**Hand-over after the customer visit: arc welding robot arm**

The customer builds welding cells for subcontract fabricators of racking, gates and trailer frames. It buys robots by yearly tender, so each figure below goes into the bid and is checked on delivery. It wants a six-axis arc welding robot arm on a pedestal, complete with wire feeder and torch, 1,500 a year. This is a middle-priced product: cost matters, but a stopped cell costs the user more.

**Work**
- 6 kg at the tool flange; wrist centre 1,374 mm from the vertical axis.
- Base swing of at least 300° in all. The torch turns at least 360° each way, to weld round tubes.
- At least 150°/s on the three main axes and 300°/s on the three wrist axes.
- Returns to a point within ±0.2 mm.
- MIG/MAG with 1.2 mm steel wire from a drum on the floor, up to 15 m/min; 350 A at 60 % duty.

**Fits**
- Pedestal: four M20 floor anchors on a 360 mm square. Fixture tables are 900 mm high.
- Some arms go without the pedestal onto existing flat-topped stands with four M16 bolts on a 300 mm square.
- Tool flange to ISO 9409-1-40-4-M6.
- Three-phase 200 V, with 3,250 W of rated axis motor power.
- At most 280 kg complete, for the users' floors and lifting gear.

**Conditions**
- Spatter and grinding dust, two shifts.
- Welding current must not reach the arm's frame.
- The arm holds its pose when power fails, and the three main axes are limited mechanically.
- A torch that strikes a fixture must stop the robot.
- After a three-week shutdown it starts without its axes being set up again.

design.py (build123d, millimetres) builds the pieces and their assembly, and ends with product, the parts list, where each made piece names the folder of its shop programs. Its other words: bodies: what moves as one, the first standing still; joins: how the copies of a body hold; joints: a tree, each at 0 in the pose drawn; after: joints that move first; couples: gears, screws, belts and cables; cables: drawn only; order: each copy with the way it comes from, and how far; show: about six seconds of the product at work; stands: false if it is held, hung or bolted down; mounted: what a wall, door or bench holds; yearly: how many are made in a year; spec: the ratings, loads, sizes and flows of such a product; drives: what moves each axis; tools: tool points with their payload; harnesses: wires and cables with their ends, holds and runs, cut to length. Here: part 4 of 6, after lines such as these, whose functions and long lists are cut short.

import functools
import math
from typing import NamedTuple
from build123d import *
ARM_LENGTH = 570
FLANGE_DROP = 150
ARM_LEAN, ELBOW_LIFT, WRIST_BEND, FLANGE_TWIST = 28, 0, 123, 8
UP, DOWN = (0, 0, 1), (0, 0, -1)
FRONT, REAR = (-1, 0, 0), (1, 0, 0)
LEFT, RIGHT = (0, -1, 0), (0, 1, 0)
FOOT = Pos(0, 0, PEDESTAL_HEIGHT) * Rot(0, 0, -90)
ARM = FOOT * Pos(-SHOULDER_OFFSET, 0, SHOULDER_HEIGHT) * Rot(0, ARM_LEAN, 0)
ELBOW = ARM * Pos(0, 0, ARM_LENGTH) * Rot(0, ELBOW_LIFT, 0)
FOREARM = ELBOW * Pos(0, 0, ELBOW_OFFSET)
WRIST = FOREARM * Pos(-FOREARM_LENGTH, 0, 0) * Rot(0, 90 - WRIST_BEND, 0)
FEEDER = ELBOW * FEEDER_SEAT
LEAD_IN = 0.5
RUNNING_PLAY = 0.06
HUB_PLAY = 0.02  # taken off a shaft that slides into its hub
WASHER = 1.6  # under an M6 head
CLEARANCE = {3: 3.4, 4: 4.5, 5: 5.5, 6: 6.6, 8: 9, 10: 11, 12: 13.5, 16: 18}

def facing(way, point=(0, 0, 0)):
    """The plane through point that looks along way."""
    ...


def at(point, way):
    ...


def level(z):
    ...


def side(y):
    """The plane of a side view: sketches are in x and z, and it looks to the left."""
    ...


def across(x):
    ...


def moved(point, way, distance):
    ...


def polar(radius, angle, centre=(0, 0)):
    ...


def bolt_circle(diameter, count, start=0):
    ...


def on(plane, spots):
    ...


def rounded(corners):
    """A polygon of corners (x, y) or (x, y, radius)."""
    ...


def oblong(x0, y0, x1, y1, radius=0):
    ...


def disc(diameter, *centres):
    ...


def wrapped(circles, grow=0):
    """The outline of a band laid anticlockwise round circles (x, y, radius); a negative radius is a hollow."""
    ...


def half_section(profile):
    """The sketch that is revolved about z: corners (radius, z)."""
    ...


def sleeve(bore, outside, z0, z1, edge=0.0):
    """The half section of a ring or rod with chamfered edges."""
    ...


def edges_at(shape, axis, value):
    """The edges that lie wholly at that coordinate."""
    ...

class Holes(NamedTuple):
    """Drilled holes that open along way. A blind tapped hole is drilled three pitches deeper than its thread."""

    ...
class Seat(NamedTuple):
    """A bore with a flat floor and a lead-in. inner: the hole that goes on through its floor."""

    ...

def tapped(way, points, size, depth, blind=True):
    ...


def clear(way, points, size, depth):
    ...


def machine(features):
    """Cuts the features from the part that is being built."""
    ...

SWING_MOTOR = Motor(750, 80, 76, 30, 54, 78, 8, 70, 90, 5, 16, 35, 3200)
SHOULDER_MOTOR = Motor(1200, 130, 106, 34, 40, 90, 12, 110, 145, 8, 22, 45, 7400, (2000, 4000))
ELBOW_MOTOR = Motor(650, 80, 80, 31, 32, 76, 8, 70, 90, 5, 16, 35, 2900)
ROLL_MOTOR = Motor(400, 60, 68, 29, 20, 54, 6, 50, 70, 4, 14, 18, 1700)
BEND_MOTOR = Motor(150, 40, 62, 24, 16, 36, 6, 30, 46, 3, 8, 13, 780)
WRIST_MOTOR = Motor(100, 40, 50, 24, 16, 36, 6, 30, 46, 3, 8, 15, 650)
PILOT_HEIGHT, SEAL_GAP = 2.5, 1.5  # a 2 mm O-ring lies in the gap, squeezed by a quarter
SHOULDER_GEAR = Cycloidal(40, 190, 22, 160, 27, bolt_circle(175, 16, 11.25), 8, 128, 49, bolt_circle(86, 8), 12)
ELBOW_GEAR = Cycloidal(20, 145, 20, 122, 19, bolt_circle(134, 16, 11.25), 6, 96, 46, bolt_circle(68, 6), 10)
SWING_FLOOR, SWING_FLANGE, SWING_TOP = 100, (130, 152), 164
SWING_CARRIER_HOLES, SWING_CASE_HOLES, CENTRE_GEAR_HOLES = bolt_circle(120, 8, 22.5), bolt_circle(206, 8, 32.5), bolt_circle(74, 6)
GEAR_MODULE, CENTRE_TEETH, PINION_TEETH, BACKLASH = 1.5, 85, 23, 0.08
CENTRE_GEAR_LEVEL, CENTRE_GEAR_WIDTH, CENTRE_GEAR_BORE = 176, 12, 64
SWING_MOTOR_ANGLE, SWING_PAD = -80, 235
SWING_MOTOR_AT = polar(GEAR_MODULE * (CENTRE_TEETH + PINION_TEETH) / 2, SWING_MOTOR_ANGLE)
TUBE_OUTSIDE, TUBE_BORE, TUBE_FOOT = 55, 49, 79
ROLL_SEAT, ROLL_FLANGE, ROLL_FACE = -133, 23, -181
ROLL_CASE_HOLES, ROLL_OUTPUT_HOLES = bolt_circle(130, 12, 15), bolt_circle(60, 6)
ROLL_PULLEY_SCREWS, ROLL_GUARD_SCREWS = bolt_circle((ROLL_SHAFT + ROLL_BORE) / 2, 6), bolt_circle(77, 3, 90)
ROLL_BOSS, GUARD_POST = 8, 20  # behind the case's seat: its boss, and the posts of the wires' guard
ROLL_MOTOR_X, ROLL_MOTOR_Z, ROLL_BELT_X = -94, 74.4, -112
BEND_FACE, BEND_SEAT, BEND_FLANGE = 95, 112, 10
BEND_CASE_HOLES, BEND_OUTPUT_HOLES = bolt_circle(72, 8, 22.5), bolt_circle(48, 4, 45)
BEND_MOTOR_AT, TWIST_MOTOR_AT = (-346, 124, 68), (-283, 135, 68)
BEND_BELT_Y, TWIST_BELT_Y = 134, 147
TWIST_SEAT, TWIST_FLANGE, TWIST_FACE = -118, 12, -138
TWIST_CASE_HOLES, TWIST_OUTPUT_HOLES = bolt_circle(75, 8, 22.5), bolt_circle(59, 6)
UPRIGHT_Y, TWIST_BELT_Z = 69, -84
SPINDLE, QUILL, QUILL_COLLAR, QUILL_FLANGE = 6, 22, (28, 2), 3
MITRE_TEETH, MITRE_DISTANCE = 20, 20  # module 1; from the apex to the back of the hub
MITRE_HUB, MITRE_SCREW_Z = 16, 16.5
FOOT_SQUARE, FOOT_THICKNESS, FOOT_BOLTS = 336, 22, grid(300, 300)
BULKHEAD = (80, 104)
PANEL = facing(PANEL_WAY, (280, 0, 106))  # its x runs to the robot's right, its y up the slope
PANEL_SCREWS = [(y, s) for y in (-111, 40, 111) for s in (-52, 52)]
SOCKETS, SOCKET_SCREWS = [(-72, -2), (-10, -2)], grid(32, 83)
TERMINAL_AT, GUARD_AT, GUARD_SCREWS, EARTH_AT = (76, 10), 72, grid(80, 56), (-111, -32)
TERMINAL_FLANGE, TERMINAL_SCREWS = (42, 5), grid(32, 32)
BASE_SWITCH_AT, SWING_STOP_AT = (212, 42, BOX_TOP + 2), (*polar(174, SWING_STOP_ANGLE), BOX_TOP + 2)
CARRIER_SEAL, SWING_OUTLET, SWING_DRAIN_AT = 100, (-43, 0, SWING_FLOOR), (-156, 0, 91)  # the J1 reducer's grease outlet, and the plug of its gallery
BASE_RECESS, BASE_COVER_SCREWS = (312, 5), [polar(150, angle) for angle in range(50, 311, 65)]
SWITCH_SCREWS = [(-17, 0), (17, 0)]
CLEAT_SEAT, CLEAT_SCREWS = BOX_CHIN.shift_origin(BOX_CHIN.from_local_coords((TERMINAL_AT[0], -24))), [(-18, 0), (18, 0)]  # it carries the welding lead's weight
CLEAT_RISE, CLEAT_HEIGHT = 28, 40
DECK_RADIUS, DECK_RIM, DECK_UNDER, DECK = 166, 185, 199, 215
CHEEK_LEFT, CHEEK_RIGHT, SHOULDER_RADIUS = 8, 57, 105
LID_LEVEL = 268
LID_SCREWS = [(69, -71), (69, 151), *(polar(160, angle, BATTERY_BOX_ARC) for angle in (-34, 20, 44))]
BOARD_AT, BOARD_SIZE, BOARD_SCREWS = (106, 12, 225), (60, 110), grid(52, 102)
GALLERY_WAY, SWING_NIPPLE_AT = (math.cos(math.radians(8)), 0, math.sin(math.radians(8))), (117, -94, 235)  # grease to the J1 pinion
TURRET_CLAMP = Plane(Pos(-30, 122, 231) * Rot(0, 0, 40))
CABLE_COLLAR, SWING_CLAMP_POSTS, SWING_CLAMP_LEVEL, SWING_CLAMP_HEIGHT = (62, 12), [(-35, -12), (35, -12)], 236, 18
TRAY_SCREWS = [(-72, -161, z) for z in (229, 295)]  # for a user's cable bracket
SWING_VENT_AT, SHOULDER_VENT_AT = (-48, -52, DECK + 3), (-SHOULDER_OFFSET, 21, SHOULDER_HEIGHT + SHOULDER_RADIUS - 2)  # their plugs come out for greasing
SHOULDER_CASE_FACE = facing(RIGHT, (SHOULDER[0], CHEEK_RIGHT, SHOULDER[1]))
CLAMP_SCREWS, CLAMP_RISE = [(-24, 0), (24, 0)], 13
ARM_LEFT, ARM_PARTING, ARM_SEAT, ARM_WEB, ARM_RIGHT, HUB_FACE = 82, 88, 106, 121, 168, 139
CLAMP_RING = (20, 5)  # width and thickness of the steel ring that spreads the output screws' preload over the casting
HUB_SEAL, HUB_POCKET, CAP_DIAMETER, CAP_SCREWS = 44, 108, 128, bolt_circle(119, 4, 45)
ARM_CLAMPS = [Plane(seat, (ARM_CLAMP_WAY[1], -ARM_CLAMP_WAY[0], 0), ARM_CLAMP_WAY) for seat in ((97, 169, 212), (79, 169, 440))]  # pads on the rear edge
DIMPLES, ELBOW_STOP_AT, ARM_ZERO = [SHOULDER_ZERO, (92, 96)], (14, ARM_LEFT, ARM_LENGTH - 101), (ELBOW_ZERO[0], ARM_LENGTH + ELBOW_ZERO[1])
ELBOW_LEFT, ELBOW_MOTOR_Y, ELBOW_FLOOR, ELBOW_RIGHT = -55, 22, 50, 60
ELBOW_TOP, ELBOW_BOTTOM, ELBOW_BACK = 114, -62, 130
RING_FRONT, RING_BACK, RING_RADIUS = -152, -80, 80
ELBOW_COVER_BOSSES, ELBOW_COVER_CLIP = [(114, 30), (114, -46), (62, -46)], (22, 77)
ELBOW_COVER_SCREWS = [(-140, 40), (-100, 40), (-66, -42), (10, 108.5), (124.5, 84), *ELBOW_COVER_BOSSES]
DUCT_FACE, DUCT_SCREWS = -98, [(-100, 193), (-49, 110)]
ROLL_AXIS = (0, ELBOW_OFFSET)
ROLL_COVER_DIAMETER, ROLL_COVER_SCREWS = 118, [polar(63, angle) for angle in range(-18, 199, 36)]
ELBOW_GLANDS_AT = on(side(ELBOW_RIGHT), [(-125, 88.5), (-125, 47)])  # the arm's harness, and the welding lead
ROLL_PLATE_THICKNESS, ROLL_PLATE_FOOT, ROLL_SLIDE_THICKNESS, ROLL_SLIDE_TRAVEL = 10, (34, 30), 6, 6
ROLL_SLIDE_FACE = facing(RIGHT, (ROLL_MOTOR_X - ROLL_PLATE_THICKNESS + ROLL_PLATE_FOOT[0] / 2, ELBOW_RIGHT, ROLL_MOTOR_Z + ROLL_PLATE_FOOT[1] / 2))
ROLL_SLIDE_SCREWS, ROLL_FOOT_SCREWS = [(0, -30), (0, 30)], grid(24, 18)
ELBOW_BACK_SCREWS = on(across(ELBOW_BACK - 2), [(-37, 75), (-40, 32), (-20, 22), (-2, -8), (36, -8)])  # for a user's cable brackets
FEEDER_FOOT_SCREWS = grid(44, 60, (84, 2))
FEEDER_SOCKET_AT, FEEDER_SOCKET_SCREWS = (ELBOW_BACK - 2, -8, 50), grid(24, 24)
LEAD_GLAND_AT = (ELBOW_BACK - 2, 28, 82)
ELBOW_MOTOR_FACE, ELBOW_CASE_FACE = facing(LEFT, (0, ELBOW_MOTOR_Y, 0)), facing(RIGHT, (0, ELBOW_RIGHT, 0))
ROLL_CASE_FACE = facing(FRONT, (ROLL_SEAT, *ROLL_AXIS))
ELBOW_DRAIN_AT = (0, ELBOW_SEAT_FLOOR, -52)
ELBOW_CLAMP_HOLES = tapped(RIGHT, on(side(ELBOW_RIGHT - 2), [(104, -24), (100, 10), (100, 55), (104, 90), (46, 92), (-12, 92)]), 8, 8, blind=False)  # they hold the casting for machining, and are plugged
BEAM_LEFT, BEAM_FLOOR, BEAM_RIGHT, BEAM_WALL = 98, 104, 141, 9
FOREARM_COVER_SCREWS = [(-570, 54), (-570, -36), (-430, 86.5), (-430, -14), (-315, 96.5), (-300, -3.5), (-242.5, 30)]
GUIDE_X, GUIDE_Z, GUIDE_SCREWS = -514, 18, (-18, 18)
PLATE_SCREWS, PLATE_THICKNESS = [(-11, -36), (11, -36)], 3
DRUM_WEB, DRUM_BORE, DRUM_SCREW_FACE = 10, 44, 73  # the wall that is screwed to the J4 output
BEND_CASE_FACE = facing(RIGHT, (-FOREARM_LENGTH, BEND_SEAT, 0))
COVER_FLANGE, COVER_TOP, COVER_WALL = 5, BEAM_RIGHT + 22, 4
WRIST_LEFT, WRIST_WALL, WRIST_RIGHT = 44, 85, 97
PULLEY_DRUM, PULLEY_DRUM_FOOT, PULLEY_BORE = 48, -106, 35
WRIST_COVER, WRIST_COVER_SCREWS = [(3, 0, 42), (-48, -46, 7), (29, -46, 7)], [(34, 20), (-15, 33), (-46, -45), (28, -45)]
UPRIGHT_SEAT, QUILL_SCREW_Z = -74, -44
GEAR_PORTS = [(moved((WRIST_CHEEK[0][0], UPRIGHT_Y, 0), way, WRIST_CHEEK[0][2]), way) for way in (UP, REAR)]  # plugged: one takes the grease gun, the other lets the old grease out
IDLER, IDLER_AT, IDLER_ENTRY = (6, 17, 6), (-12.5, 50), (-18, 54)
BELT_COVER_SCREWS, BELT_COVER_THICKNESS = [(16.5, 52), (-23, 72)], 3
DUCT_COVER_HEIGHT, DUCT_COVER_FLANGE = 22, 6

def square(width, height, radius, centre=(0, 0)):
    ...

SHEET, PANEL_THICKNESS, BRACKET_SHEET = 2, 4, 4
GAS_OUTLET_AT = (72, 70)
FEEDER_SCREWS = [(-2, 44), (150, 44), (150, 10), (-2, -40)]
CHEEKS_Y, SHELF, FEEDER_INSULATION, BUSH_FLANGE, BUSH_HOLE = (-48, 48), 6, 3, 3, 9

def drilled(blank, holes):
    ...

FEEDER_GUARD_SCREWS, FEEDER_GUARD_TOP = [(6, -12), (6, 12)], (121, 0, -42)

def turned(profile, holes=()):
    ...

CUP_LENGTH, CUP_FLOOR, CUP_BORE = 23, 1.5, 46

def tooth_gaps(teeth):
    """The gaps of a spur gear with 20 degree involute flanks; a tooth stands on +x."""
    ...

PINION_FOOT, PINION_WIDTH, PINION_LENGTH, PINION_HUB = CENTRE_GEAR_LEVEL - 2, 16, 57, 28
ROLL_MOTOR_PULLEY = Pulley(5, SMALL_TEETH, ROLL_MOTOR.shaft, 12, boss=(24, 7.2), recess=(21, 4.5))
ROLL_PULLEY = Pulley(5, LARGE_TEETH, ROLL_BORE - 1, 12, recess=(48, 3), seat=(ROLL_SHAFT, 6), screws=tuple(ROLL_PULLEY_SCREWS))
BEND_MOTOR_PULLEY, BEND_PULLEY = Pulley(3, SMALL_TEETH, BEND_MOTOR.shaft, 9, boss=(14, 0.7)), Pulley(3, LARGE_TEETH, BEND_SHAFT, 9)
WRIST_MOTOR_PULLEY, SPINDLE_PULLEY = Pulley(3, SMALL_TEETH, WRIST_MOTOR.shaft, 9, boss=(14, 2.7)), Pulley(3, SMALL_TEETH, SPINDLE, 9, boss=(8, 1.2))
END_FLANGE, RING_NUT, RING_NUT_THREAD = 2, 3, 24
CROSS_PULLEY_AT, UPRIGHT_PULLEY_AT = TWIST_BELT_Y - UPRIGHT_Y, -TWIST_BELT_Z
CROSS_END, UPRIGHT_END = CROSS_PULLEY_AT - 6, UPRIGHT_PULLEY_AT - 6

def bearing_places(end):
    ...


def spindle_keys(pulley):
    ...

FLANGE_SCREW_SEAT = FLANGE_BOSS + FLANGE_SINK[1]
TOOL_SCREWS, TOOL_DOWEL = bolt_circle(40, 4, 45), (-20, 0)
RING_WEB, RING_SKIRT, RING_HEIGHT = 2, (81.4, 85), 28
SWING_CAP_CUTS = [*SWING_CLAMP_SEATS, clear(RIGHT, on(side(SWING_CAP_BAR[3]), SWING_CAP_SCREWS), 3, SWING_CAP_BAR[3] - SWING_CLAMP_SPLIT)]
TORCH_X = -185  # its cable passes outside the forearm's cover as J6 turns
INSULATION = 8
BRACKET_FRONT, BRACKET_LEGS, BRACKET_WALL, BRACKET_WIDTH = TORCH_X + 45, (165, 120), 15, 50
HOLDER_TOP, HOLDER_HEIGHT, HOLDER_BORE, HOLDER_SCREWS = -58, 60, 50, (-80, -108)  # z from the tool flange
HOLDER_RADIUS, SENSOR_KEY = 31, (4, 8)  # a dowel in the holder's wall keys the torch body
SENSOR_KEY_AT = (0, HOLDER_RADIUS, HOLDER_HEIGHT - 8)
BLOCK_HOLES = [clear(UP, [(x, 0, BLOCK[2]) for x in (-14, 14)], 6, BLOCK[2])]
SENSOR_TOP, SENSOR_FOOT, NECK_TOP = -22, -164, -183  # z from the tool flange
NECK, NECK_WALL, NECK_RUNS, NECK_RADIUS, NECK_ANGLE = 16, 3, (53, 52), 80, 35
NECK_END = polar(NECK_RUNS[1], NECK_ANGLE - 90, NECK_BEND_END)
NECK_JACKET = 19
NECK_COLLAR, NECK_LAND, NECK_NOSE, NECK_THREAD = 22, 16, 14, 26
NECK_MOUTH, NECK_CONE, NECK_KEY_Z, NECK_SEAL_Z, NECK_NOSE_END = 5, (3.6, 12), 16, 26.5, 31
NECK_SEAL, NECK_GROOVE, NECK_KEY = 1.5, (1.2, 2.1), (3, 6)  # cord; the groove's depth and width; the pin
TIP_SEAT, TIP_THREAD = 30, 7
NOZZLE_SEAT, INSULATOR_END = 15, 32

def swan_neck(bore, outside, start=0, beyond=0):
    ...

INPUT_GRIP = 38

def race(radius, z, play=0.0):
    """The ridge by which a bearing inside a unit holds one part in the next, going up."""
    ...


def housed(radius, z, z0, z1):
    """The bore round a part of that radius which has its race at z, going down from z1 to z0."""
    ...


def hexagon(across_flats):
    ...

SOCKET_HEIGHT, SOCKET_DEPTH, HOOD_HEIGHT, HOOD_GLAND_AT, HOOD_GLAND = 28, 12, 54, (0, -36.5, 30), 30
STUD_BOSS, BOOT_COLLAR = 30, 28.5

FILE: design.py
def make_welding_terminal():
    """An insulated feed-through with an M8 stud at each end. Its square flange takes the torque of their nuts."""
    width, thickness = TERMINAL_FLANGE
    with BuildPart() as part:
        revolve(half_section([(0, -32), (4, -32), (4, -18), (10, -18), (10, 0), (17, 0), (STUD_BOSS / 2, 11), (STUD_BOSS / 2, 18), (4, 18), (4, 32), (0, 32)]))
        extrude(square(width, width, 5), thickness)
        extrude(disc(CLEARANCE[4], *TERMINAL_SCREWS), thickness, mode=Mode.SUBTRACT)
    return part.part


def make_feeder_socket():
    with BuildPart() as part:
        extrude(square(32, 32, 4), 3)
        extrude(disc(19.6), -12)
        extrude(disc(20), 12)
        extrude(disc(CLEARANCE[3], *FEEDER_SOCKET_SCREWS), 3, mode=Mode.SUBTRACT)
    return part.part


def make_feeder_plug():
    return turned([(0, 12), (10, 12), (10, 7), (12.5, 7), (12.5, 20), (10, 21), (10, 32), (6, 40), (0, 40)])


def make_contact_tip():
    return turned([(0.65, -TIP_THREAD), (3, -TIP_THREAD), (3, 0), (4, 0), (4, 16), (2.2, 27), (0.65, 27)])


def make_nozzle_insulator():
    return turned([(7, 0), (10, 0), (10, NOZZLE_SEAT), (8.5, NOZZLE_SEAT), (8.5, INSULATOR_END), (7, INSULATOR_END)])


def make_neck_liner():
    """It guides the welding wire from the torch cable to the contact tip; the gas flows round it."""
    return swan_neck(1.5, 3, SENSOR_TOP - 12 - NECK_TOP, TIP_SEAT - TIP_THREAD)


def make_neck_jacket():
    return swan_neck(NECK, NECK_JACKET)


def make_neck_o_ring():
    with BuildPart() as part:
        Torus((NECK_NOSE + NECK_SEAL) / 2 - NECK_GROOVE[0], NECK_SEAL / 2)
    return part.part


def make_neck_nut():
    bore, thread, top = NECK_JACKET / 2 + 0.2, NECK_THREAD / 2, SENSOR_FOOT - NECK_TOP - 2
    with BuildPart() as part:
        revolve(half_section([(bore, -3), (17, -3, 1), (21, top, 1), (thread, top), (thread, 0), (bore, 0)]))
        extrude(level(-3) * disc(6, *bolt_circle(44, 12)), top + 3, mode=Mode.SUBTRACT)
    return part.part


VALVE_TAPS = [tapped(UP, [(0, 0, 0)], 12, 11)]


def make_gas_valve():
    with BuildPart() as part:
        extrude(square(28, 28, 3), -26)
        extrude(level(-26) * square(30, 26, 6), -30)
        machine(VALVE_TAPS)
    return part.part


# ---------------------------------------------------------------- bought: wire feeder, torch cable and shock sensor
WIRE_Y, WIRE_Z, FEEDER_BASE = 20, 93, 11
FRAME_LEFT, FRAME_RIGHT = -6, 9
WIRE, ROLL_RADIUS, ROLL_GROOVE, ROLL_STATIONS = 1.2, 17, 0.6, (22, 78)  # two 90 degree grooves close on the wire while the rims stay 0.5 mm apart
ROLL_TEETH, FEED_TEETH, FEED_MIDDLE = 23, 26, sum(ROLL_STATIONS) / 2
LOWER_ROLLS, UPPER_ROLLS = ([(x, WIRE_Z + hand * GEAR_MODULE * ROLL_TEETH / 2) for x in ROLL_STATIONS] for hand in (-1, 1))
FEED_GEAR_AT = (FEED_MIDDLE, LOWER_ROLLS[0][1] - math.sqrt((GEAR_MODULE * (ROLL_TEETH + FEED_TEETH) / 2) ** 2 - (FEED_MIDDLE - ROLL_STATIONS[0]) ** 2))
FEED_SPINDLE, ARM_PIVOT, ARM_PIVOTS = 10, 6, [(FEED_MIDDLE + hand * 7, 130) for hand in (-1, 1)]
PRESSURE_SPRING, SPRING_SEAT = (1.4, 10, 4, 18.5, 15), 2  # wire, outside, active coils, free and fitted length: 54 N, which the arm makes 165 N on the wire
KNOBS = [(FEED_MIDDLE + hand * 72, WIRE_Y, 131) for hand in (-1, 1)]
STEM_POST, STEM_THREAD, THIMBLE, KNOB = 112, 11, (11, 13, 23), (21, 24)  # the top of the frame's posts; the thimble's diameter, foot and top; the knob's diameter and length
FEED_MOTOR = Pos(92, -40, 40) * Rot(0, 28, 0)
FEEDER_GUARD_AT = Plane((-25, -58, 0), x_dir=UP, z_dir=LEFT)
GEARHEAD_SCREWS, INLET_AT, COUPLING_AT = [(20, 47), (78, 38)], (178, WIRE_Y, WIRE_Z), (240, WIRE_Y, WIRE_Z)
TIE_BOLTS, FEED_MOTOR_LENGTH, OUTLET_SCREWS = [(0, -16), (0, 16)], 142, [(WIRE_Y - 11, WIRE_Z + z) for z in (-12, 12)]
FEEDER_TAPS = [
    tapped(LEFT, on(FEEDER_GUARD_AT, FEEDER_GUARD_SCREWS), 4, 8),
    tapped(UP, on(FEEDER_GUARD_AT, [moved(FEEDER_GUARD_TOP, FRONT, SHEET)]), 4, 10, blind=False),
    tapped(REAR, [INLET_AT], 10, 10, blind=False),
    tapped(FRONT, on(across(-36), OUTLET_SCREWS), 4, 12),
    tapped(UP, [(*knob[:2], STEM_POST) for knob in KNOBS], 6, STEM_THREAD + 2),
]
GEARHEAD_TAPS = [tapped(RIGHT, on(side(FRAME_LEFT), GEARHEAD_SCREWS), 6, 13), tapped(tuple(Plane(FEED_MOTOR).z_dir), on(Plane(FEED_MOTOR), TIE_BOLTS), 4, 11)]
STRAIGHTENER_TAPS = [tapped(REAR, [COUPLING_AT], 10, 13)]
FEEDER_STUD_AT, BUS_BAR = (190, 28, 40), 6
BUS_BAR_BOLT = (-48, FEEDER_STUD_AT[1] + BUS_BAR / 2, WIRE_Z - 10)
OUTLET_TAPS = [tapped(RIGHT, [moved(BUS_BAR_BOLT, LEFT, BUS_BAR)], 6, 8)]
TORCH_CUFF_LENGTH, CUFF_LENGTH = 90, 145
SLEEVE_LENGTHS = (40, 20)  # the stiff part of each sleeve; its flexible end goes with the cable
CUFF_BORE, CUFF_DEPTHS = 25, (75, 110)  # the cable lies loose in both cuffs down to its ferrules, and twists over that length too
FEEDER_CUFF = Pos(-76, WIRE_Y, WIRE_Z) * Rot(0, -96, 0)


def both_hands(corners):
    """An outline that is alike before and behind the middle of the feeder."""
    return rounded([(FEED_MIDDLE + hand * x, *rest) for hand in (1, -1) for x, *rest in corners[::hand]])


def make_feeder_frame():
    with BuildPart() as part:
        extrude(rounded([(-48, -58, 8), (10, -58, 20), (60, -22, 30), (178, -8, 10), (178, 54, 16), (-48, 54, 22)]), FEEDER_BASE)
        fillet(edges_at(part, Axis.Z, FEEDER_BASE), 1.5)
        plate = [(92, 5), (80, 34, 40), (86, 66, 20), (86, 104, 8), (62, 104, 8), (46, 88, 14)]  # waisted, and hollowed for the arms
        extrude(side(FRAME_RIGHT) * both_hands(plate), FRAME_RIGHT - FRAME_LEFT)
        post = [(7, 78, 3), (7, 120, 8), (12.5, 126, 3), (12.5, 135.5, 5)]  # it guides the wire between the pairs of rolls, and carries the arms' pivots
        extrude(side(26) * both_hands(post), 26 - FRAME_RIGHT)
        extrude(side(FRAME_RIGHT) * disc(ARM_PIVOT, *ARM_PIVOTS), FRAME_RIGHT - FRAME_LEFT)
        extrude(side(FRAME_LEFT) * disc(ARM_PIVOT + 3, *ARM_PIVOTS), 2)
        for hand, (x, y, _) in zip((-1, 1), KNOBS):
            extrude(level(72) * rounded([(x + 14 * hand, 2, 2), (x + 14 * hand, y + 9, 7), (x - 8 * hand, y + 9, 9), (x - 8 * hand, 2, 2)]), STEM_POST - 72)
            extrude(side(FRAME_RIGHT + 9) * wrapped([(x - 18 * hand, 8, 4), (x - 2 * hand, 76, 3)]), 10)  # a rib down to the foot
        extrude(side(FRAME_LEFT + 5) * rounded([(126, 5), (170, 5), (170, 40, 14), (140, 52, 20), (132, 70), (126, 70)]), 4)
        extrude(across(168) * wrapped([(WIRE_Y, WIRE_Z, 14), (8, 7, 5), (38, 7, 5)]), 10)
        extrude(level(109) * wrapped([(-25, -16, 8), (-25, 3, 7)]), 10)
        extrude(side(FRAME_RIGHT) * disc(FEED_SPINDLE + 1, FEED_GEAR_AT), FRAME_RIGHT - FRAME_LEFT, mode=Mode.SUBTRACT)
        add([roll_bearing(*spot) for spot in LOWER_ROLLS], mode=Mode.SUBTRACT)
        extrude(disc(BUSH_HOLE, *FEEDER_SCREWS), FEEDER_BASE, mode=Mode.SUBTRACT)
        extrude(across(-40) * disc(2, (WIRE_Y, WIRE_Z)), 230, mode=Mode.SUBTRACT)
        extrude(across(168) * square(12, 24, 0, (FEEDER_STUD_AT[1], 23)), 10, mode=Mode.SUBTRACT)
        machine([*FEEDER_TAPS, clear(RIGHT, on(side(FRAME_RIGHT), GEARHEAD_SCREWS), 6, FRAME_RIGHT - FRAME_LEFT)])
    return part.part


def make_insulating_bush():
    """Keeps the torch's bracket off the earthed arm."""
    return turned([(3.3, -5), (4.4, -5), (4.4, 0), (7, 0), (7, BUSH_FLANGE), (3.3, BUSH_FLANGE)])


BUSH_CUP = (13, 17, 14)  # bore, outside and height


def make_feeder_bush():
    """It sheathes an earthed screw right through the live feeder's frame, and its cup takes washer and head."""
    (bore, outside, height), foot = BUSH_CUP, 0.5 - FEEDER_BASE - FEEDER_INSULATION
    return turned([(3.3, foot), (4.4, foot), (4.4, 0), (outside / 2, 0), (outside / 2, height), (bore / 2, height), (bore / 2, BUSH_FLANGE), (3.3, BUSH_FLANGE)])


def make_bush_cap():
    bore, outside, _ = BUSH_CUP
    return turned([(0, -3), (bore / 2 - 0.4, -3), (bore / 2 + 0.3, -2), (bore / 2 + 0.3, 0), (outside / 2, 0), (outside / 2, 2, 1), (0, 2)])


def feed_motor_body():
    with BuildPart() as part:
        revolve(half_section([(0, 0), (33, 0), (33, 112), (34, 112), (34, 124), (30, FEED_MOTOR_LENGTH, 10), (0, FEED_MOTOR_LENGTH)]))
        extrude(level(4) * rounded(oblong(-41, -9, -25, 9, 4)), 118)
    return part.part


def make_feeder_motor():
    return drilled(feed_motor_body(), [clear(UP, on(level(FEED_MOTOR_LENGTH), TIE_BOLTS), 4, FEED_MOTOR_LENGTH)])


def make_feeder_gearhead():
    with BuildPart() as part:
        extrude(side(FRAME_LEFT) * wrapped([(46, 47, 36), (88, 33, 22)]), 58)
        fillet(edges_at(part, Axis.Y, FRAME_LEFT - 58), 5)
        extrude(side(FRAME_LEFT - 55) * disc(6, (46, 47), (88, 24), *(polar(20, angle, (46, 47)) for angle in range(0, 360, 60))), 5, mode=Mode.SUBTRACT)
        add(FEED_MOTOR * feed_motor_body(), mode=Mode.SUBTRACT)
        extrude(side(FRAME_LEFT) * disc(FEED_SPINDLE + RUNNING_PLAY, FEED_GEAR_AT), 30, mode=Mode.SUBTRACT)
        machine(GEARHEAD_TAPS)
    return part.part


def feed_gear(teeth, behind, before):
    """A spur gear 4.4 mm wide, between the half sections of what lies behind and before it."""
    tip = GEAR_MODULE * (teeth + 2) / 2
    with BuildPart() as part:
        revolve(half_section([*behind, (tip, 0.1), (tip, 4.5), *before]))
        extrude(tooth_gaps(teeth), 4.5, UP, mode=Mode.SUBTRACT)
    return part.part


@functools.cache
def make_feed_roll():
    groove, back, radius = WIRE_Y - FRAME_RIGHT, FRAME_LEFT - FRAME_RIGHT - 0.1, FEED_SPINDLE / 2
    rim = [(ROLL_RADIUS, 5.5), (ROLL_RADIUS, groove - ROLL_GROOVE), (ROLL_RADIUS - ROLL_GROOVE, groove), (ROLL_RADIUS, groove + ROLL_GROOVE), (ROLL_RADIUS, 17)]
    return feed_gear(ROLL_TEETH, [(0, back + 0.5), (radius, back + 0.5), *race(radius, back / 2), (radius, 0.1)], [(14, 4.5), (14, 5.5), *rim, (7, 17), (6, 21), (0, 21)])


def roll_bearing(x, z):
    return at((x, FRAME_RIGHT, z), RIGHT) * turned([(0, -16), (0, 0), *housed(FEED_SPINDLE / 2, (FRAME_LEFT - FRAME_RIGHT - 0.1) / 2, -16, 0)])


def make_feed_pinion():
    """The gear motor's output shaft with its gear."""
    return feed_gear(FEED_TEETH, [(0, -44.9), (FEED_SPINDLE / 2, -44.9), (FEED_SPINDLE / 2, 0.1)], [(6, 4.5), (6, 9), (0, 9)])


def make_pressure_arm(k):
    """It carries an upper roll, and stands 6 mm off the frame, so that its spring presses the roll on the wire."""
    hand, (x, y, top) = 2 * k - 1, KNOBS[k]
    lobe = [(*ARM_PIVOTS[k], 6), (*UPPER_ROLLS[k], 16), (FEED_MIDDLE + hand * 56, top - 3, 3)]
    finger = [(FEED_MIDDLE + hand * u, *rest) for u, *rest in ((44, -4), (58, -4, 4), (66, y - 8, 6), (81, y - 8, 7), (81, y + 8, 7), (58, y + 8, 12), (44, FRAME_RIGHT - 1))]
    with BuildPart() as part:
        extrude(side(FRAME_RIGHT - 0.1) * wrapped(lobe[::hand]), FRAME_RIGHT - FRAME_LEFT - 0.2)
        extrude(level(top) * rounded(finger), -6)
        extrude(side(FRAME_RIGHT) * disc(ARM_PIVOT + RUNNING_PLAY, ARM_PIVOTS[k]), FRAME_RIGHT - FRAME_LEFT, mode=Mode.SUBTRACT)
        add(roll_bearing(*UPPER_ROLLS[k]), mode=Mode.SUBTRACT)
        machine([Seat(UP, (x, y, top), PRESSURE_SPRING[1] + 0.6, SPRING_SEAT, lead=0), Holes(UP, [(x, y, top)], 7, 14)])
    return part.part


def make_pressure_spring():
    wire, outside, *_, fitted = PRESSURE_SPRING
    return turned(sleeve(outside - 2 * wire, outside, 0, fitted))


def make_welding_wire():
    """The length that lies in the feeder."""
    return turned(sleeve(0, WIRE, 0, COUPLING_AT[0] + 66))


def make_pressure_stem():
    """The knob's long steel stem. It screws into the frame, and its thimble bears on the spring."""
    (d, foot, top), tip = THIMBLE, STEM_POST - STEM_THREAD - KNOBS[0][2]
    return turned([(0, tip), (3, tip), (3, foot), (d / 2, foot), (d / 2, top), (3, top), (3, top + 12), (0, top + 12)])


def make_pressure_knob():
    (d, length), foot = KNOB, THIMBLE[2]
    with BuildPart() as part:
        revolve(half_section([(0, foot + 12), (3, foot + 12), (3, foot), (d / 2, foot, 3), (d / 2, foot + length, 5), (0, foot + length)]))
        extrude(level(foot) * disc(3, *bolt_circle(d + 1.5, 10)), length, mode=Mode.SUBTRACT)
    return part.part


def make_feeder_outlet():
    """The torch cable's socket, with a pad for the bus bar."""
    with BuildPart() as part:
        extrude(across(-36) * square(32, 34, 5, (WIRE_Y, WIRE_Z)), -36)
        extrude(Plane(FEEDER_CUFF).offset(-8) * disc(20), 30)
        extrude(across(-36) * disc(2, (WIRE_Y, WIRE_Z)), -70, mode=Mode.SUBTRACT)
        extrude(facing(RIGHT, OUTLET_TAPS[0].points[0]) * square(21, 16, 0), 12, mode=Mode.SUBTRACT)
        machine([*OUTLET_TAPS, *(Seat(FRONT, spot, 8, 20, lead=0) for spot in on(across(-72), OUTLET_SCREWS)), clear(FRONT, on(across(-52), OUTLET_SCREWS), 4, 16)])
    return part.part


def make_bus_bar():
    """120 mm2 of copper bring the welding current from the stud to the torch cable's socket"""
    (front, y, top), rear = BUS_BAR_BOLT, FEEDER_STUD_AT[0] - 6
    with BuildPart() as part:
        extrude(side(y) * rounded([(front - 10, top + 7), (front - 10, 13, 10), (rear, 13), (rear, 33), (front + 10, 33, 4), (front + 10, top + 7)]), BUS_BAR)
        extrude(facing(REAR, FEEDER_STUD_AT) * disc(STUD_BOSS), -11)
        extrude(facing(REAR, FEEDER_STUD_AT) * disc(8), 14)
        machine([clear(RIGHT, [BUS_BAR_BOLT], 6, BUS_BAR)])
    return part.part


def make_wire_straightener():
    with BuildPart() as part:
        extrude(across(178) * square(30, 50, 3, (WIRE_Y, WIRE_Z - 4)), 52)
        extrude(side(WIRE_Y - 15) * disc(15, (190, WIRE_Z - 9), (204, WIRE_Z + 8), (218, WIRE_Z - 9)), 6)
        extrude(level(WIRE_Z + 21) * disc(9, (204, WIRE_Y)), 12)
        extrude(facing(REAR, (230, WIRE_Y, WIRE_Z)) * hexagon(17), 10)
        extrude(facing(FRONT, INLET_AT) * disc(10), 10)
        machine([*STRAIGHTENER_TAPS, Holes(REAR, [COUPLING_AT], 2, 72)])
    return part.part


def make_conduit_coupling():
    return turned([(1, -10), (5, -10), (5, 0), (7, 0), (7, 12), (11, 14), (11, 24), (13.5, 26), (13.5, 48), (10, 50), (10, 56), (6, 56), (6, 45), (1, 45)])


CONDUIT_BEND = (200, 30)  # radius and angle


def make_conduit_sleeve():
    with BuildPart() as part:
        revolve(level(56) * disc(17), Axis((0, -CONDUIT_BEND[0], 56), REAR), CONDUIT_BEND[1])
        extrude(level(56) * disc(12), -8)
    return part.part


def make_feeder_cuff():
    with BuildPart() as part:
        revolve(half_section([(10, 0), (15, 0), (17, 26), (24, 30, 3), (22, CUFF_LENGTH - 16, 30), (17, CUFF_LENGTH, 2), (0, CUFF_LENGTH), (0, 22), (10, 22)]))
        extrude(across(0) * disc(10, (0, 38)), 40)
        extrude(across(0) * disc(16, (0, CUFF_LENGTH - 22)), 24)
        extrude(side(-19) * disc(7, (0, 45), (0, CUFF_LENGTH - 40)), 8, mode=Mode.SUBTRACT)  # the screws of its two shells
        extrude(level(CUFF_LENGTH) * disc(CUFF_BORE), -CUFF_DEPTHS[1], mode=Mode.SUBTRACT)
    return part.part


def make_torch_cuff():
    with BuildPart() as part:
        extrude(side(14) * rounded([(0, 6), (36, 10, 5), (36, 42, 10), (0, 68)]), 28)
        fillet(edges_at(part, Axis.Y, 14) + edges_at(part, Axis.Y, -14), 4)
        revolve(half_section([(0, -12), (8, -12), (8, 0), (19, 0, 3), (20, 55, 40), (16, TORCH_CUFF_LENGTH, 2), (0, TORCH_CUFF_LENGTH)]))
        extrude(level(TORCH_CUFF_LENGTH) * disc(CUFF_BORE), -CUFF_DEPTHS[0], mode=Mode.SUBTRACT)
    return part.part


def make_cable_sleeve(length):
    bore = CUFF_BORE / 2
    return turned([(bore, 0), (15, 0), (14.5, length - 9), (15.5, length - 7), (15.5, length), (bore + 2, length), (bore, length - 8)])


# The torch body's brass core lies in an insulating sleeve in the shock sensor's housing
TORCH_CORE = [(NECK_THREAD / 2, SENSOR_FOOT), (NECK_THREAD / 2, -146), (10.5, -146), (10.5, SENSOR_TOP)]
TORCH_INSULATOR = [(16, SENSOR_FOOT), (16, -143), (12.5, -143), (12.5, SENSOR_TOP)]


def make_shock_sensor():
    body, shoulder, half = HOLDER_BORE / 2, HOLDER_TOP - HOLDER_HEIGHT, SENSOR_KEY[0] / 2 + 0.015
    outside = [(22, SENSOR_FOOT), (28, SENSOR_FOOT + 6, 4), (28, shoulder), (body, shoulder), (body, -46, 4), (15, -44), (15, SENSOR_TOP)]
    with BuildPart() as part:
        revolve(half_section(outside + TORCH_INSULATOR[::-1]))
        extrude(side(body + 1) * rounded(key_slot(half, shoulder + SENSOR_KEY_AT[2] - 4, -44)), 3.5, mode=Mode.SUBTRACT)
    return part.part


def key_slot(half, end, mouth):
    """A slot for a pin, which widens toward its mouth."""
    flare = mouth + math.copysign(4, end - mouth)
    return [(-half, end, 1), (half, end, 1), (half, flare), (half + 1, mouth), (-half - 1, mouth), (-half, flare)]


def make_torch_insulator():
    return turned(TORCH_INSULATOR + TORCH_CORE[::-1])


def make_torch_core():
    seat = [(3, NECK_NOSE_END + 1), (NECK_NOSE / 2, NECK_NOSE_END + 1), (NECK_NOSE / 2, 23), (NECK_LAND / 2, 20), (NECK_LAND / 2, NECK_CONE[1]), (10.5, NECK_MOUTH), (NECK_THREAD / 2, NECK_MOUTH)]
    with BuildPart() as part:
        revolve(half_section([*((r, NECK_TOP + z) for r, z in seat), *TORCH_CORE[1:], (8, SENSOR_TOP), (8, SENSOR_TOP - 15), (3, SENSOR_TOP - 15)]))
        extrude(across(0) * rounded(key_slot(NECK_KEY[0] / 2 + 0.015, NECK_TOP + NECK_KEY_Z + 3, NECK_TOP + NECK_MOUTH)), -10.7, mode=Mode.SUBTRACT)
    return part.part


# ---------------------------------------------------------------- places
OVER = Rot(180, 0, 0)


def spread(frame, spots, z=0.0, turn=Rot()):
    return [frame * Pos(x, y, z) * turn for x, y in spots]


def seated(frame, way, points):
    return [frame * at(point, way) for point in points]


def pulley_on(shaft, z, pulley, turn=Rot()):
    """The place of a pulley whose belt runs at z on the shaft."""
    return shaft * Pos(0, 0, z) * turn * Pos(0, 0, -pulley.middle)


PANEL_FACE = FOOT * Location(PANEL.offset(PANEL_THICKNESS))
SOCKET_FRAMES = spread(PANEL_FACE, SOCKETS)
HOOD_GLANDS = [place * Pos(0, 0, SOCKET_HEIGHT) * at(HOOD_GLAND_AT, LEFT) for place in SOCKET_FRAMES]
TERMINAL, GUARD = PANEL_FACE * Pos(*TERMINAL_AT), PANEL_FACE * Pos(GUARD_AT, 0)
EARTH_SCREW = PANEL_FACE * Pos(*EARTH_AT, 0.6)
WELDING_STUDS, LUG = [TERMINAL * Pos(0, 0, 18), TERMINAL * OVER * Pos(0, 0, 18), FEEDER * at(FEEDER_STUD_AT, REAR)], 3  # each nut clamps a cable lug this thick
SPRING_WASHER, END_WASHER, WRIST_WASHER = (8.4, 18, 2), (5.3, 20, 1.5), (5.3, 10, 1)
SWITCH = FOOT * Pos(BASE_SWITCH_AT)
CLEAT, BASE_COVER, SWING_CLAMP = FOOT * Location(CLEAT_SEAT), FOOT * Pos(0, 0, BASE_RECESS[1] - SHEET), FOOT * Pos(0, 0, SWING_CLAMP_LEVEL)
TUBE_MOUTHS = [FOOT * Pos(0, 0, DECK + CABLE_COLLAR[1]), FOOT * Pos(0, 0, TUBE_FOOT) * OVER]
BOARD = FOOT * Pos(BOARD_AT)
CLAMPS = [FOOT * Location(TURRET_CLAMP) * Rot(0, 0, 180), *(ARM * Location(pad) for pad in ARM_CLAMPS)]
CLAMP_HALVES = [*CLAMPS, *(place * Pos(0, 0, 2 * CLAMP_RISE) * OVER for place in CLAMPS)]
HUBS = [ARM * at((0, 0, z), RIGHT) for z in (0, ARM_LENGTH)]  # their z is the robot's y
SHOULDER_CASE, ELBOW_CASE = FOOT * Location(SHOULDER_CASE_FACE), ELBOW * Location(ELBOW_CASE_FACE)
ROLL_CASE, BEND_CASE, TWIST_CASE = ELBOW * Location(ROLL_CASE_FACE), FOREARM * Location(BEND_CASE_FACE), WRIST * at((0, 0, TWIST_SEAT), DOWN)
STOPS = [FOOT * Pos(SWING_STOP_AT), ARM * at(ELBOW_STOP_AT, LEFT)]
NIPPLES = [FOOT * at(SWING_NIPPLE_AT, GALLERY_WAY), *(hub * Pos(0, 0, ARM_WEB) for hub in HUBS)]

MOTORS = {
    "swing": (SWING_MOTOR, FOOT * at((*SWING_MOTOR_AT, SWING_PAD), DOWN)),
    "shoulder": (SHOULDER_MOTOR, SHOULDER_CASE * Pos(0, 0, CHEEK_LEFT - CHEEK_RIGHT) * Rot(0, 0, 90)),
    "elbow": (ELBOW_MOTOR, ELBOW_CASE * Pos(0, 0, ELBOW_MOTOR_Y - ELBOW_RIGHT) * Rot(0, 0, 90)),
    "roll": (ROLL_MOTOR, ELBOW * at((ROLL_MOTOR_X, 0, ROLL_MOTOR_Z), FRONT) * Rot(0, 0, 180)),
    "bend": (BEND_MOTOR, FOREARM * at(BEND_MOTOR_AT, RIGHT)),
    "twist": (WRIST_MOTOR, FOREARM * at(TWIST_MOTOR_AT, RIGHT) * Rot(0, 0, 180)),
}
M1, M2, M3, M4, M5, M6 = (place for _, place in MOTORS.values())
SWING_INPUT_FRAME = FOOT * Rot(0, 0, SWING_MOTOR_ANGLE)
PINION_FRAME = FOOT * Pos(*SWING_MOTOR_AT, PINION_FOOT) * Rot(0, 0, SWING_MOTOR_ANGLE)
CROSS = WRIST * at((0, UPRIGHT_Y, 0), RIGHT)
UPRIGHT = WRIST * at((0, UPRIGHT_Y, 0), DOWN) * Rot(0, 0, 180 / MITRE_TEETH)
BEARINGS = [frame * Pos(0, 0, z) for frame, end in ((CROSS, CROSS_END), (UPRIGHT, UPRIGHT_END)) for z in bearing_places(end)]
SPINDLE_KEYS = [frame * Pos(0, 0, z) for frame, pulley in ((CROSS, CROSS_PULLEY_AT), (UPRIGHT, UPRIGHT_PULLEY_AT)) for z in spindle_keys(pulley)]
BELT_COVER, IDLER_FOOT = WRIST * Pos(0, 0, PULLEY_DRUM_FOOT - BELT_COVER_THICKNESS), WRIST * Pos(*IDLER_AT, PULLEY_DRUM_FOOT)
PULLEYS = {
    "roll rotor": (ROLL_MOTOR_PULLEY, pulley_on(M4, ROLL_MOTOR_X - ROLL_BELT_X, ROLL_MOTOR_PULLEY)),
    "roll generator": (ROLL_PULLEY, pulley_on(ROLL_CASE, ROLL_SEAT - ROLL_BELT_X, ROLL_PULLEY, OVER)),
    "bend rotor": (BEND_MOTOR_PULLEY, pulley_on(M5, BEND_BELT_Y - BEND_MOTOR_AT[1], BEND_MOTOR_PULLEY)),
    "bend generator": (BEND_PULLEY, pulley_on(BEND_CASE, BEND_BELT_Y - BEND_SEAT, BEND_PULLEY)),
    "twist rotor": (WRIST_MOTOR_PULLEY, pulley_on(M6, TWIST_BELT_Y - TWIST_MOTOR_AT[1], WRIST_MOTOR_PULLEY)),
    "cross spindle": (SPINDLE_PULLEY, pulley_on(CROSS, CROSS_PULLEY_AT, SPINDLE_PULLEY)),
    "upright spindle": (SPINDLE_PULLEY, pulley_on(UPRIGHT, UPRIGHT_PULLEY_AT, SPINDLE_PULLEY)),
    "twist generator": (SPINDLE_PULLEY, pulley_on(TWIST_CASE, TWIST_SEAT - TWIST_BELT_Z, SPINDLE_PULLEY, OVER)),
}
PULLEY_ENDS = {body: place * Pos(0, 0, pulley.width - pulley.recess[1]) for body, (pulley, place) in PULLEYS.items()}  # the faces on which they are clamped
SPINDLES = ("cross spindle", "upright spindle", "twist generator")


def in_mesh(gear, teeth, centre):
    """The place of a feed roll at centre, turned to mesh with the gear of so many teeth at the place gear."""
    x, y, _ = (gear.inverse() * FEEDER * Pos(centre[0], FRAME_RIGHT, centre[1])).position
    angle = math.degrees(math.atan2(y, x))
    return gear * Pos(x, y) * Rot(0, 0, angle + 180 + (180 + angle * teeth) / ROLL_TEETH)


FEED_PINION = FEEDER * at((FEED_GEAR_AT[0], FRAME_RIGHT, FEED_GEAR_AT[1]), RIGHT)
FEED_ROLLS = [in_mesh(FEED_PINION, FEED_TEETH, centre) for centre in LOWER_ROLLS]
PRESSURE_ROLLS = [in_mesh(lower, ROLL_TEETH, centre) for lower, centre in zip(FEED_ROLLS, UPPER_ROLLS)]


def belt_between(first, second):
    """A belt's place, and the distance between its pulleys."""
    start, end = (place * Pos(0, 0, pulley.middle) for pulley, place in (PULLEYS[first], PULLEYS[second]))
    span = end.position - start.position
    return Location(Plane(start.position, span, start.z_axis.direction)), span.length


ROLL_BELT, BEND_BELT = belt_between("roll rotor", "roll generator"), belt_between("bend rotor", "bend generator")
TWIST_BELT, WRIST_BELT = belt_between("twist rotor", "cross spindle"), belt_between("upright spindle", "twist generator")
ROLL_PLATE_SEAT = ELBOW * at((ROLL_MOTOR_X - ROLL_PLATE_THICKNESS, 0, ROLL_MOTOR_Z), REAR)
ROLL_SLIDE = ELBOW * Location(ROLL_SLIDE_FACE)
ROLL_GUARD = ROLL_CASE * Pos(0, 0, -ROLL_BOSS - GUARD_POST - SHEET)
CUP_SEAT = ELBOW * at((ROLL_MOTOR_X - PILOT_HEIGHT - LEAD_IN - CUP_LENGTH, 0, ROLL_MOTOR_Z), REAR) * Rot(0, 0, 90)
DRUM_SCREW_SEATS = spread(ROLL_CASE, ROLL_OUTPUT_HOLES, ROLL_SEAT - ROLL_FACE + DRUM_WEB)
WRIST_SCREW_SEATS = spread(CROSS, BEND_OUTPUT_HOLES, WRIST_WALL - UPRIGHT_Y, OVER)
MOTOR_PLATES = [FOREARM * at(moved(point, RIGHT, PLATE_THICKNESS), LEFT) for point in (BEND_MOTOR_AT, TWIST_MOTOR_AT)]
ELBOW_COVER_SEAT, ROLL_COVER_SEAT = ELBOW * Location(side(ELBOW_LEFT)), ELBOW * at((RING_BACK, *ROLL_AXIS), REAR)
GAS_OUTLET = ELBOW_COVER_SEAT * Pos(*GAS_OUTLET_AT, SHEET) * Rot(0, 0, 135)
FEEDER_SOCKET, ELBOW_GLAND = ELBOW * at(FEEDER_SOCKET_AT, REAR), ELBOW * at(ELBOW_GLANDS_AT[0], RIGHT) * Rot(0, 0, 90)

LEAD_GLANDS = [ELBOW * at(ELBOW_GLANDS_AT[1], RIGHT) * Rot(0, 0, 90), ELBOW * at(LEAD_GLAND_AT, REAR)]
COUPLING = FEEDER * at(COUPLING_AT, REAR)
CONDUIT = COUPLING * Pos(0, -CONDUIT_BEND[0], 56) * Rot(CONDUIT_BEND[1], 0, 0) * Pos(0, CONDUIT_BEND[0], 0)
TOOL = WRIST * Pos(0, 0, -FLANGE_DROP) * Rot(0, 0, -FLANGE_TWIST)
MOUNT = TOOL * Pos(0, 0, -INSULATION)
TORCH = TOOL * Pos(TORCH_X, 0, 0)
HOLDER = TORCH * Pos(0, 0, HOLDER_TOP - HOLDER_HEIGHT)
BLOCK_SEAT = TOOL * Location(Plane((BRACKET_FRONT + BRACKET_WALL, 0, sum(HOLDER_SCREWS) / 2), UP, REAR))
NECK_SEAT = TORCH * Pos(0, 0, NECK_TOP)
TIP = NECK_SEAT * Pos(NECK_END[0], 0, NECK_END[1]) * Rot(0, 180 - NECK_ANGLE, 0)
TORCH_SLEEVE, FEEDER_SLEEVE = TORCH * Pos(0, 0, SENSOR_TOP + TORCH_CUFF_LENGTH), FEEDER * FEEDER_CUFF * Pos(0, 0, CUFF_LENGTH)


def raised(places, height):
    return [place * Pos(0, 0, height) for place in places]


def motor_screws(axis):
    motor, place = MOTORS[axis]
    return spread(place, motor.holes, -motor.flange, OVER)


def shaft_end_screw(axis):
    motor, place = MOTORS[axis]
    return [place * Pos(0, 0, motor.reach + 1 + INPUT_GRIP)]


FASTENINGS = {  # what they hold: screw, the body that carries them, places; all go in with thread-locking compound
    "foot": ("Cap screw M16x70", "base", spread(FOOT, FOOT_BOLTS, FOOT_THICKNESS + 3)),
    "swing carrier": ("Cap screw M10x35", "base", spread(FOOT, SWING_CARRIER_HOLES, BULKHEAD[0], OVER)),
    "base cover": ("Button screw M4x10", "base", spread(BASE_COVER, BASE_COVER_SCREWS, 0, OVER)),
    "connector plate": ("Cap screw M5x12", "base", spread(PANEL_FACE, PANEL_SCREWS)),
    "sockets": ("Button screw M4x8", "base", [place for socket in SOCKET_FRAMES for place in spread(socket, SOCKET_SCREWS, 4)]),
    "earth": ("Earth screw M5x16", "base", [EARTH_SCREW * Pos(0, 0, 1)]),
    "terminal": ("Button screw M4x10", "base", spread(TERMINAL, TERMINAL_SCREWS, TERMINAL_FLANGE[1])),
    "cleat": ("Cap screw M6x50", "base", spread(CLEAT, CLEAT_SCREWS, CLEAT_HEIGHT)),
    "terminal guard": ("Button screw M4x6", "base", spread(GUARD, GUARD_SCREWS, SHEET)),
    "switch": ("Cap screw M5x40", "base", spread(SWITCH, SWITCH_SCREWS, 30)),
    "swing case": ("Cap screw M8x35", "turret", spread(FOOT, SWING_CASE_HOLES, SWING_FLANGE[0], OVER)),
    "centre gear": ("Cap screw M4x20", "swing input", spread(SWING_INPUT_FRAME, CENTRE_GEAR_HOLES, CENTRE_GEAR_LEVEL + CENTRE_GEAR_WIDTH)),
    "swing pinion": ("Cap screw M6x40", "swing rotor", [PINION_FRAME * Pos(0, 0, -3) * OVER]),
    "swing motor": ("Cap screw M5x20", "turret", motor_screws("swing")),
    "swing drain": ("Set screw M10x10", "base", [FOOT * at(SWING_DRAIN_AT, FRONT)]),
    "vents": ("Set screw M8x8", "turret", seated(FOOT, UP, [SWING_VENT_AT, SHOULDER_VENT_AT])),
    "tray": ("Button screw M4x8", "turret", seated(FOOT, LEFT, TRAY_SCREWS)),
    "board": ("Cap screw M3x8", "turret", spread(BOARD, BOARD_SCREWS, 1.6)),
    "turret lid": ("Button screw M4x10", "turret", spread(FOOT, LID_SCREWS, LID_LEVEL + SHEET)),
    "swing clamp": ("Cap screw M6x30", "turret", spread(SWING_CLAMP, SWING_CLAMP_POSTS, SWING_CLAMP_HEIGHT)),
    "swing clamp cap": ("Cap screw M3x20", "turret", seated(SWING_CLAMP, RIGHT, SWING_CAP_CUTS[-1].points)),
    "turret clamp": ("Cap screw M6x35", "turret", spread(CLAMPS[0], CLAMP_SCREWS, 2 * CLAMP_RISE)),
    "shoulder case": ("Cap screw M8x35", "turret", spread(SHOULDER_CASE, SHOULDER_GEAR.case_holes, SHOULDER_GEAR.flange)),
    "shoulder input": ("Cap screw M6x50", "shoulder rotor", shaft_end_screw("shoulder")),
    "shoulder motor": ("Cap screw M8x25", "turret", motor_screws("shoulder")),
    "shoulder output": ("Cap screw M12x35", "lower arm", spread(HUBS[0], SHOULDER_GEAR.output_holes, ARM_WEB + CLAMP_RING[1])),
    "elbow output": ("Cap screw M10x35", "lower arm", spread(HUBS[1], ELBOW_GEAR.output_holes, ARM_WEB + CLAMP_RING[1])),
    "hub caps": ("Button screw M4x10", "lower arm", [place for hub in HUBS for place in spread(hub, CAP_SCREWS, HUB_FACE + SHEET)]),
    "arm clamps": ("Cap screw M6x35", "lower arm", [place for clamp in CLAMPS[1:] for place in spread(clamp, CLAMP_SCREWS, 2 * CLAMP_RISE)]),
    "elbow case": ("Cap screw M6x35", "elbow", spread(ELBOW_CASE, ELBOW_GEAR.case_holes, ELBOW_GEAR.flange)),
    "elbow input": ("Cap screw M6x50", "elbow rotor", shaft_end_screw("elbow")),
    "elbow drain": ("Set screw M8x8", "elbow", [ELBOW * at(moved(ELBOW_DRAIN_AT, LEFT, 8), LEFT)]),
    "elbow plugs": ("Set screw M8x8", "elbow", seated(ELBOW, RIGHT, ELBOW_CLAMP_HOLES.points)),
    "elbow motor": ("Cap screw M5x16", "elbow", motor_screws("elbow")),
    "roll case": ("Cap screw M5x30", "elbow", spread(ROLL_CASE, ROLL_CASE_HOLES, ROLL_FLANGE)),
    "roll motor": ("Cap screw M4x16", "elbow", motor_screws("roll")),
    "roll motor pulley": ("Button screw M5x12", "roll rotor", raised([PULLEY_ENDS["roll rotor"]], END_WASHER[2])),
    "roll pulley": ("Cap screw M3x8", "roll generator", spread(PULLEY_ENDS["roll generator"], ROLL_PULLEY_SCREWS)),
    "roll guard": ("Button screw M3x8", "elbow", spread(ROLL_GUARD, ROLL_GUARD_SCREWS, 0, OVER)),
    "roll motor plate": ("Cap screw M5x16", "elbow", spread(ROLL_SLIDE, ROLL_FOOT_SCREWS, ROLL_SLIDE_THICKNESS)),
    "roll slide": ("Cap screw M6x20", "elbow", spread(ROLL_SLIDE, ROLL_SLIDE_SCREWS, ROLL_SLIDE_THICKNESS + WASHER)),
    "elbow back": ("Button screw M4x8", "elbow", seated(ELBOW, REAR, ELBOW_BACK_SCREWS)),
    "cover clip": ("Button screw M4x8", "elbow", spread(ELBOW_COVER_SEAT, [ELBOW_COVER_CLIP], SHEET)),
    "roll cover": ("Button screw M4x10", "elbow", spread(ROLL_COVER_SEAT, ROLL_COVER_SCREWS, SHEET)),
    "duct cover": ("Cap screw M4x20", "elbow", seated(ELBOW, LEFT, on(side(DUCT_FACE - DUCT_COVER_HEIGHT + 10), DUCT_SCREWS))),
    "elbow cover": ("Button screw M4x10", "elbow", spread(ELBOW_COVER_SEAT, ELBOW_COVER_SCREWS, SHEET)),
    "feeder socket": ("Cap screw M3x10", "elbow", spread(FEEDER_SOCKET, FEEDER_SOCKET_SCREWS, 3)),
    "feeder foot": ("Cap screw M6x12", "elbow", spread(ELBOW, FEEDER_FOOT_SCREWS, ELBOW_TOP - 2 + BRACKET_SHEET)),
    "feeder": ("Cap screw M6x25", "elbow", spread(FEEDER, FEEDER_SCREWS, FEEDER_BASE + BUSH_FLANGE + WASHER)),
    "feeder gearhead": ("Cap screw M6x25", "elbow", seated(FEEDER, RIGHT, on(side(FRAME_RIGHT), GEARHEAD_SCREWS))),
    "feeder motor": ("Tie bolt M4x150", "elbow", spread(FEEDER * FEED_MOTOR, TIE_BOLTS, FEED_MOTOR_LENGTH)),
    "feeder outlet": ("Cap screw M4x25", "elbow", seated(FEEDER, FRONT, on(across(-52), OUTLET_SCREWS))),
    "bus bar": ("Cap screw M6x12", "elbow", seated(FEEDER, RIGHT, [BUS_BAR_BOLT])),
    "feeder guard": ("Button screw M4x8", "elbow", spread(FEEDER * Location(FEEDER_GUARD_AT), FEEDER_GUARD_SCREWS, SHEET)),
    "feeder guard top": ("Button screw M4x10", "elbow", [FEEDER * Location(FEEDER_GUARD_AT) * at(FEEDER_GUARD_TOP, REAR)]),
    "roll output": ("Cap screw M6x20", "forearm", raised(DRUM_SCREW_SEATS, WASHER)),
    "bend case": ("Cap screw M3x16", "forearm", spread(BEND_CASE, BEND_CASE_HOLES, BEND_FLANGE)),
    "bend motor": ("Cap screw M3x10", "forearm", motor_screws("bend")),
    "twist motor": ("Cap screw M3x10", "forearm", motor_screws("twist")),
    **{f"{axis} motor pulley": ("Button screw M3x8", f"{axis} rotor", raised([PULLEY_ENDS[f"{axis} rotor"]], END_FLANGE)) for axis in ("bend", "twist")},
    "motor plates": ("Button screw M4x10", "forearm", [place for plate in MOTOR_PLATES for place in spread(plate, PLATE_SCREWS, 0, OVER)]),
    "guide ring": ("Cap screw M4x16", "forearm", seated(FOREARM, RIGHT, [(GUIDE_X, BEAM_FLOOR, GUIDE_Z + z) for z in GUIDE_SCREWS])),
    "forearm cover": ("Button screw M4x12", "forearm", seated(FOREARM, RIGHT, on(side(BEAM_RIGHT + COVER_FLANGE), FOREARM_COVER_SCREWS))),
    "bend output": ("Cap screw M5x20", "wrist", raised(WRIST_SCREW_SEATS, WRIST_WASHER[2])),
    **{f"{name} gear": ("Set screw M4x5", f"{name} spindle", [frame * at((0, (SPINDLE - HUB_PLAY) / 2 + 5, MITRE_SCREW_Z), RIGHT)]) for name, frame in (("cross", CROSS), ("upright", UPRIGHT))},
    **{f"gear port {k}": ("Set screw M8x8", "wrist", [WRIST * at(*port)]) for k, port in enumerate(GEAR_PORTS, 1)},
    "twist case": ("Cap screw M3x20", "wrist", spread(TWIST_CASE, TWIST_CASE_HOLES, TWIST_FLANGE + RING_WEB)),
    "upright quill": ("Set screw M6x10", "wrist", [WRIST * at((0, UPRIGHT_Y - (QUILL - HUB_PLAY) / 2 - 10, QUILL_SCREW_Z), LEFT)]),
    "idler post": ("Button screw M4x10", "wrist", spread(BELT_COVER, [IDLER_AT], 0, OVER)),
    "belt cover": ("Button screw M4x10", "wrist", spread(BELT_COVER, BELT_COVER_SCREWS, 0, OVER)),
    "wrist cover": ("Cap screw M3x8", "wrist", seated(WRIST, LEFT, on(side(WRIST_LEFT - SHEET), WRIST_COVER_SCREWS))),
    "tool flange": ("Cap screw M3x8", "flange", spread(TOOL, TWIST_OUTPUT_HOLES, FLANGE_SCREW_SEAT, OVER)),
    "torch bracket": ("Cap screw M6x35", "flange", spread(MOUNT, TOOL_SCREWS, -BRACKET_WALL - BUSH_FLANGE - WASHER, OVER)),
    "torch holder": ("Cap screw M6x50", "flange", [BLOCK_SEAT * Pos(point) for point in BLOCK_HOLES[0].points]),
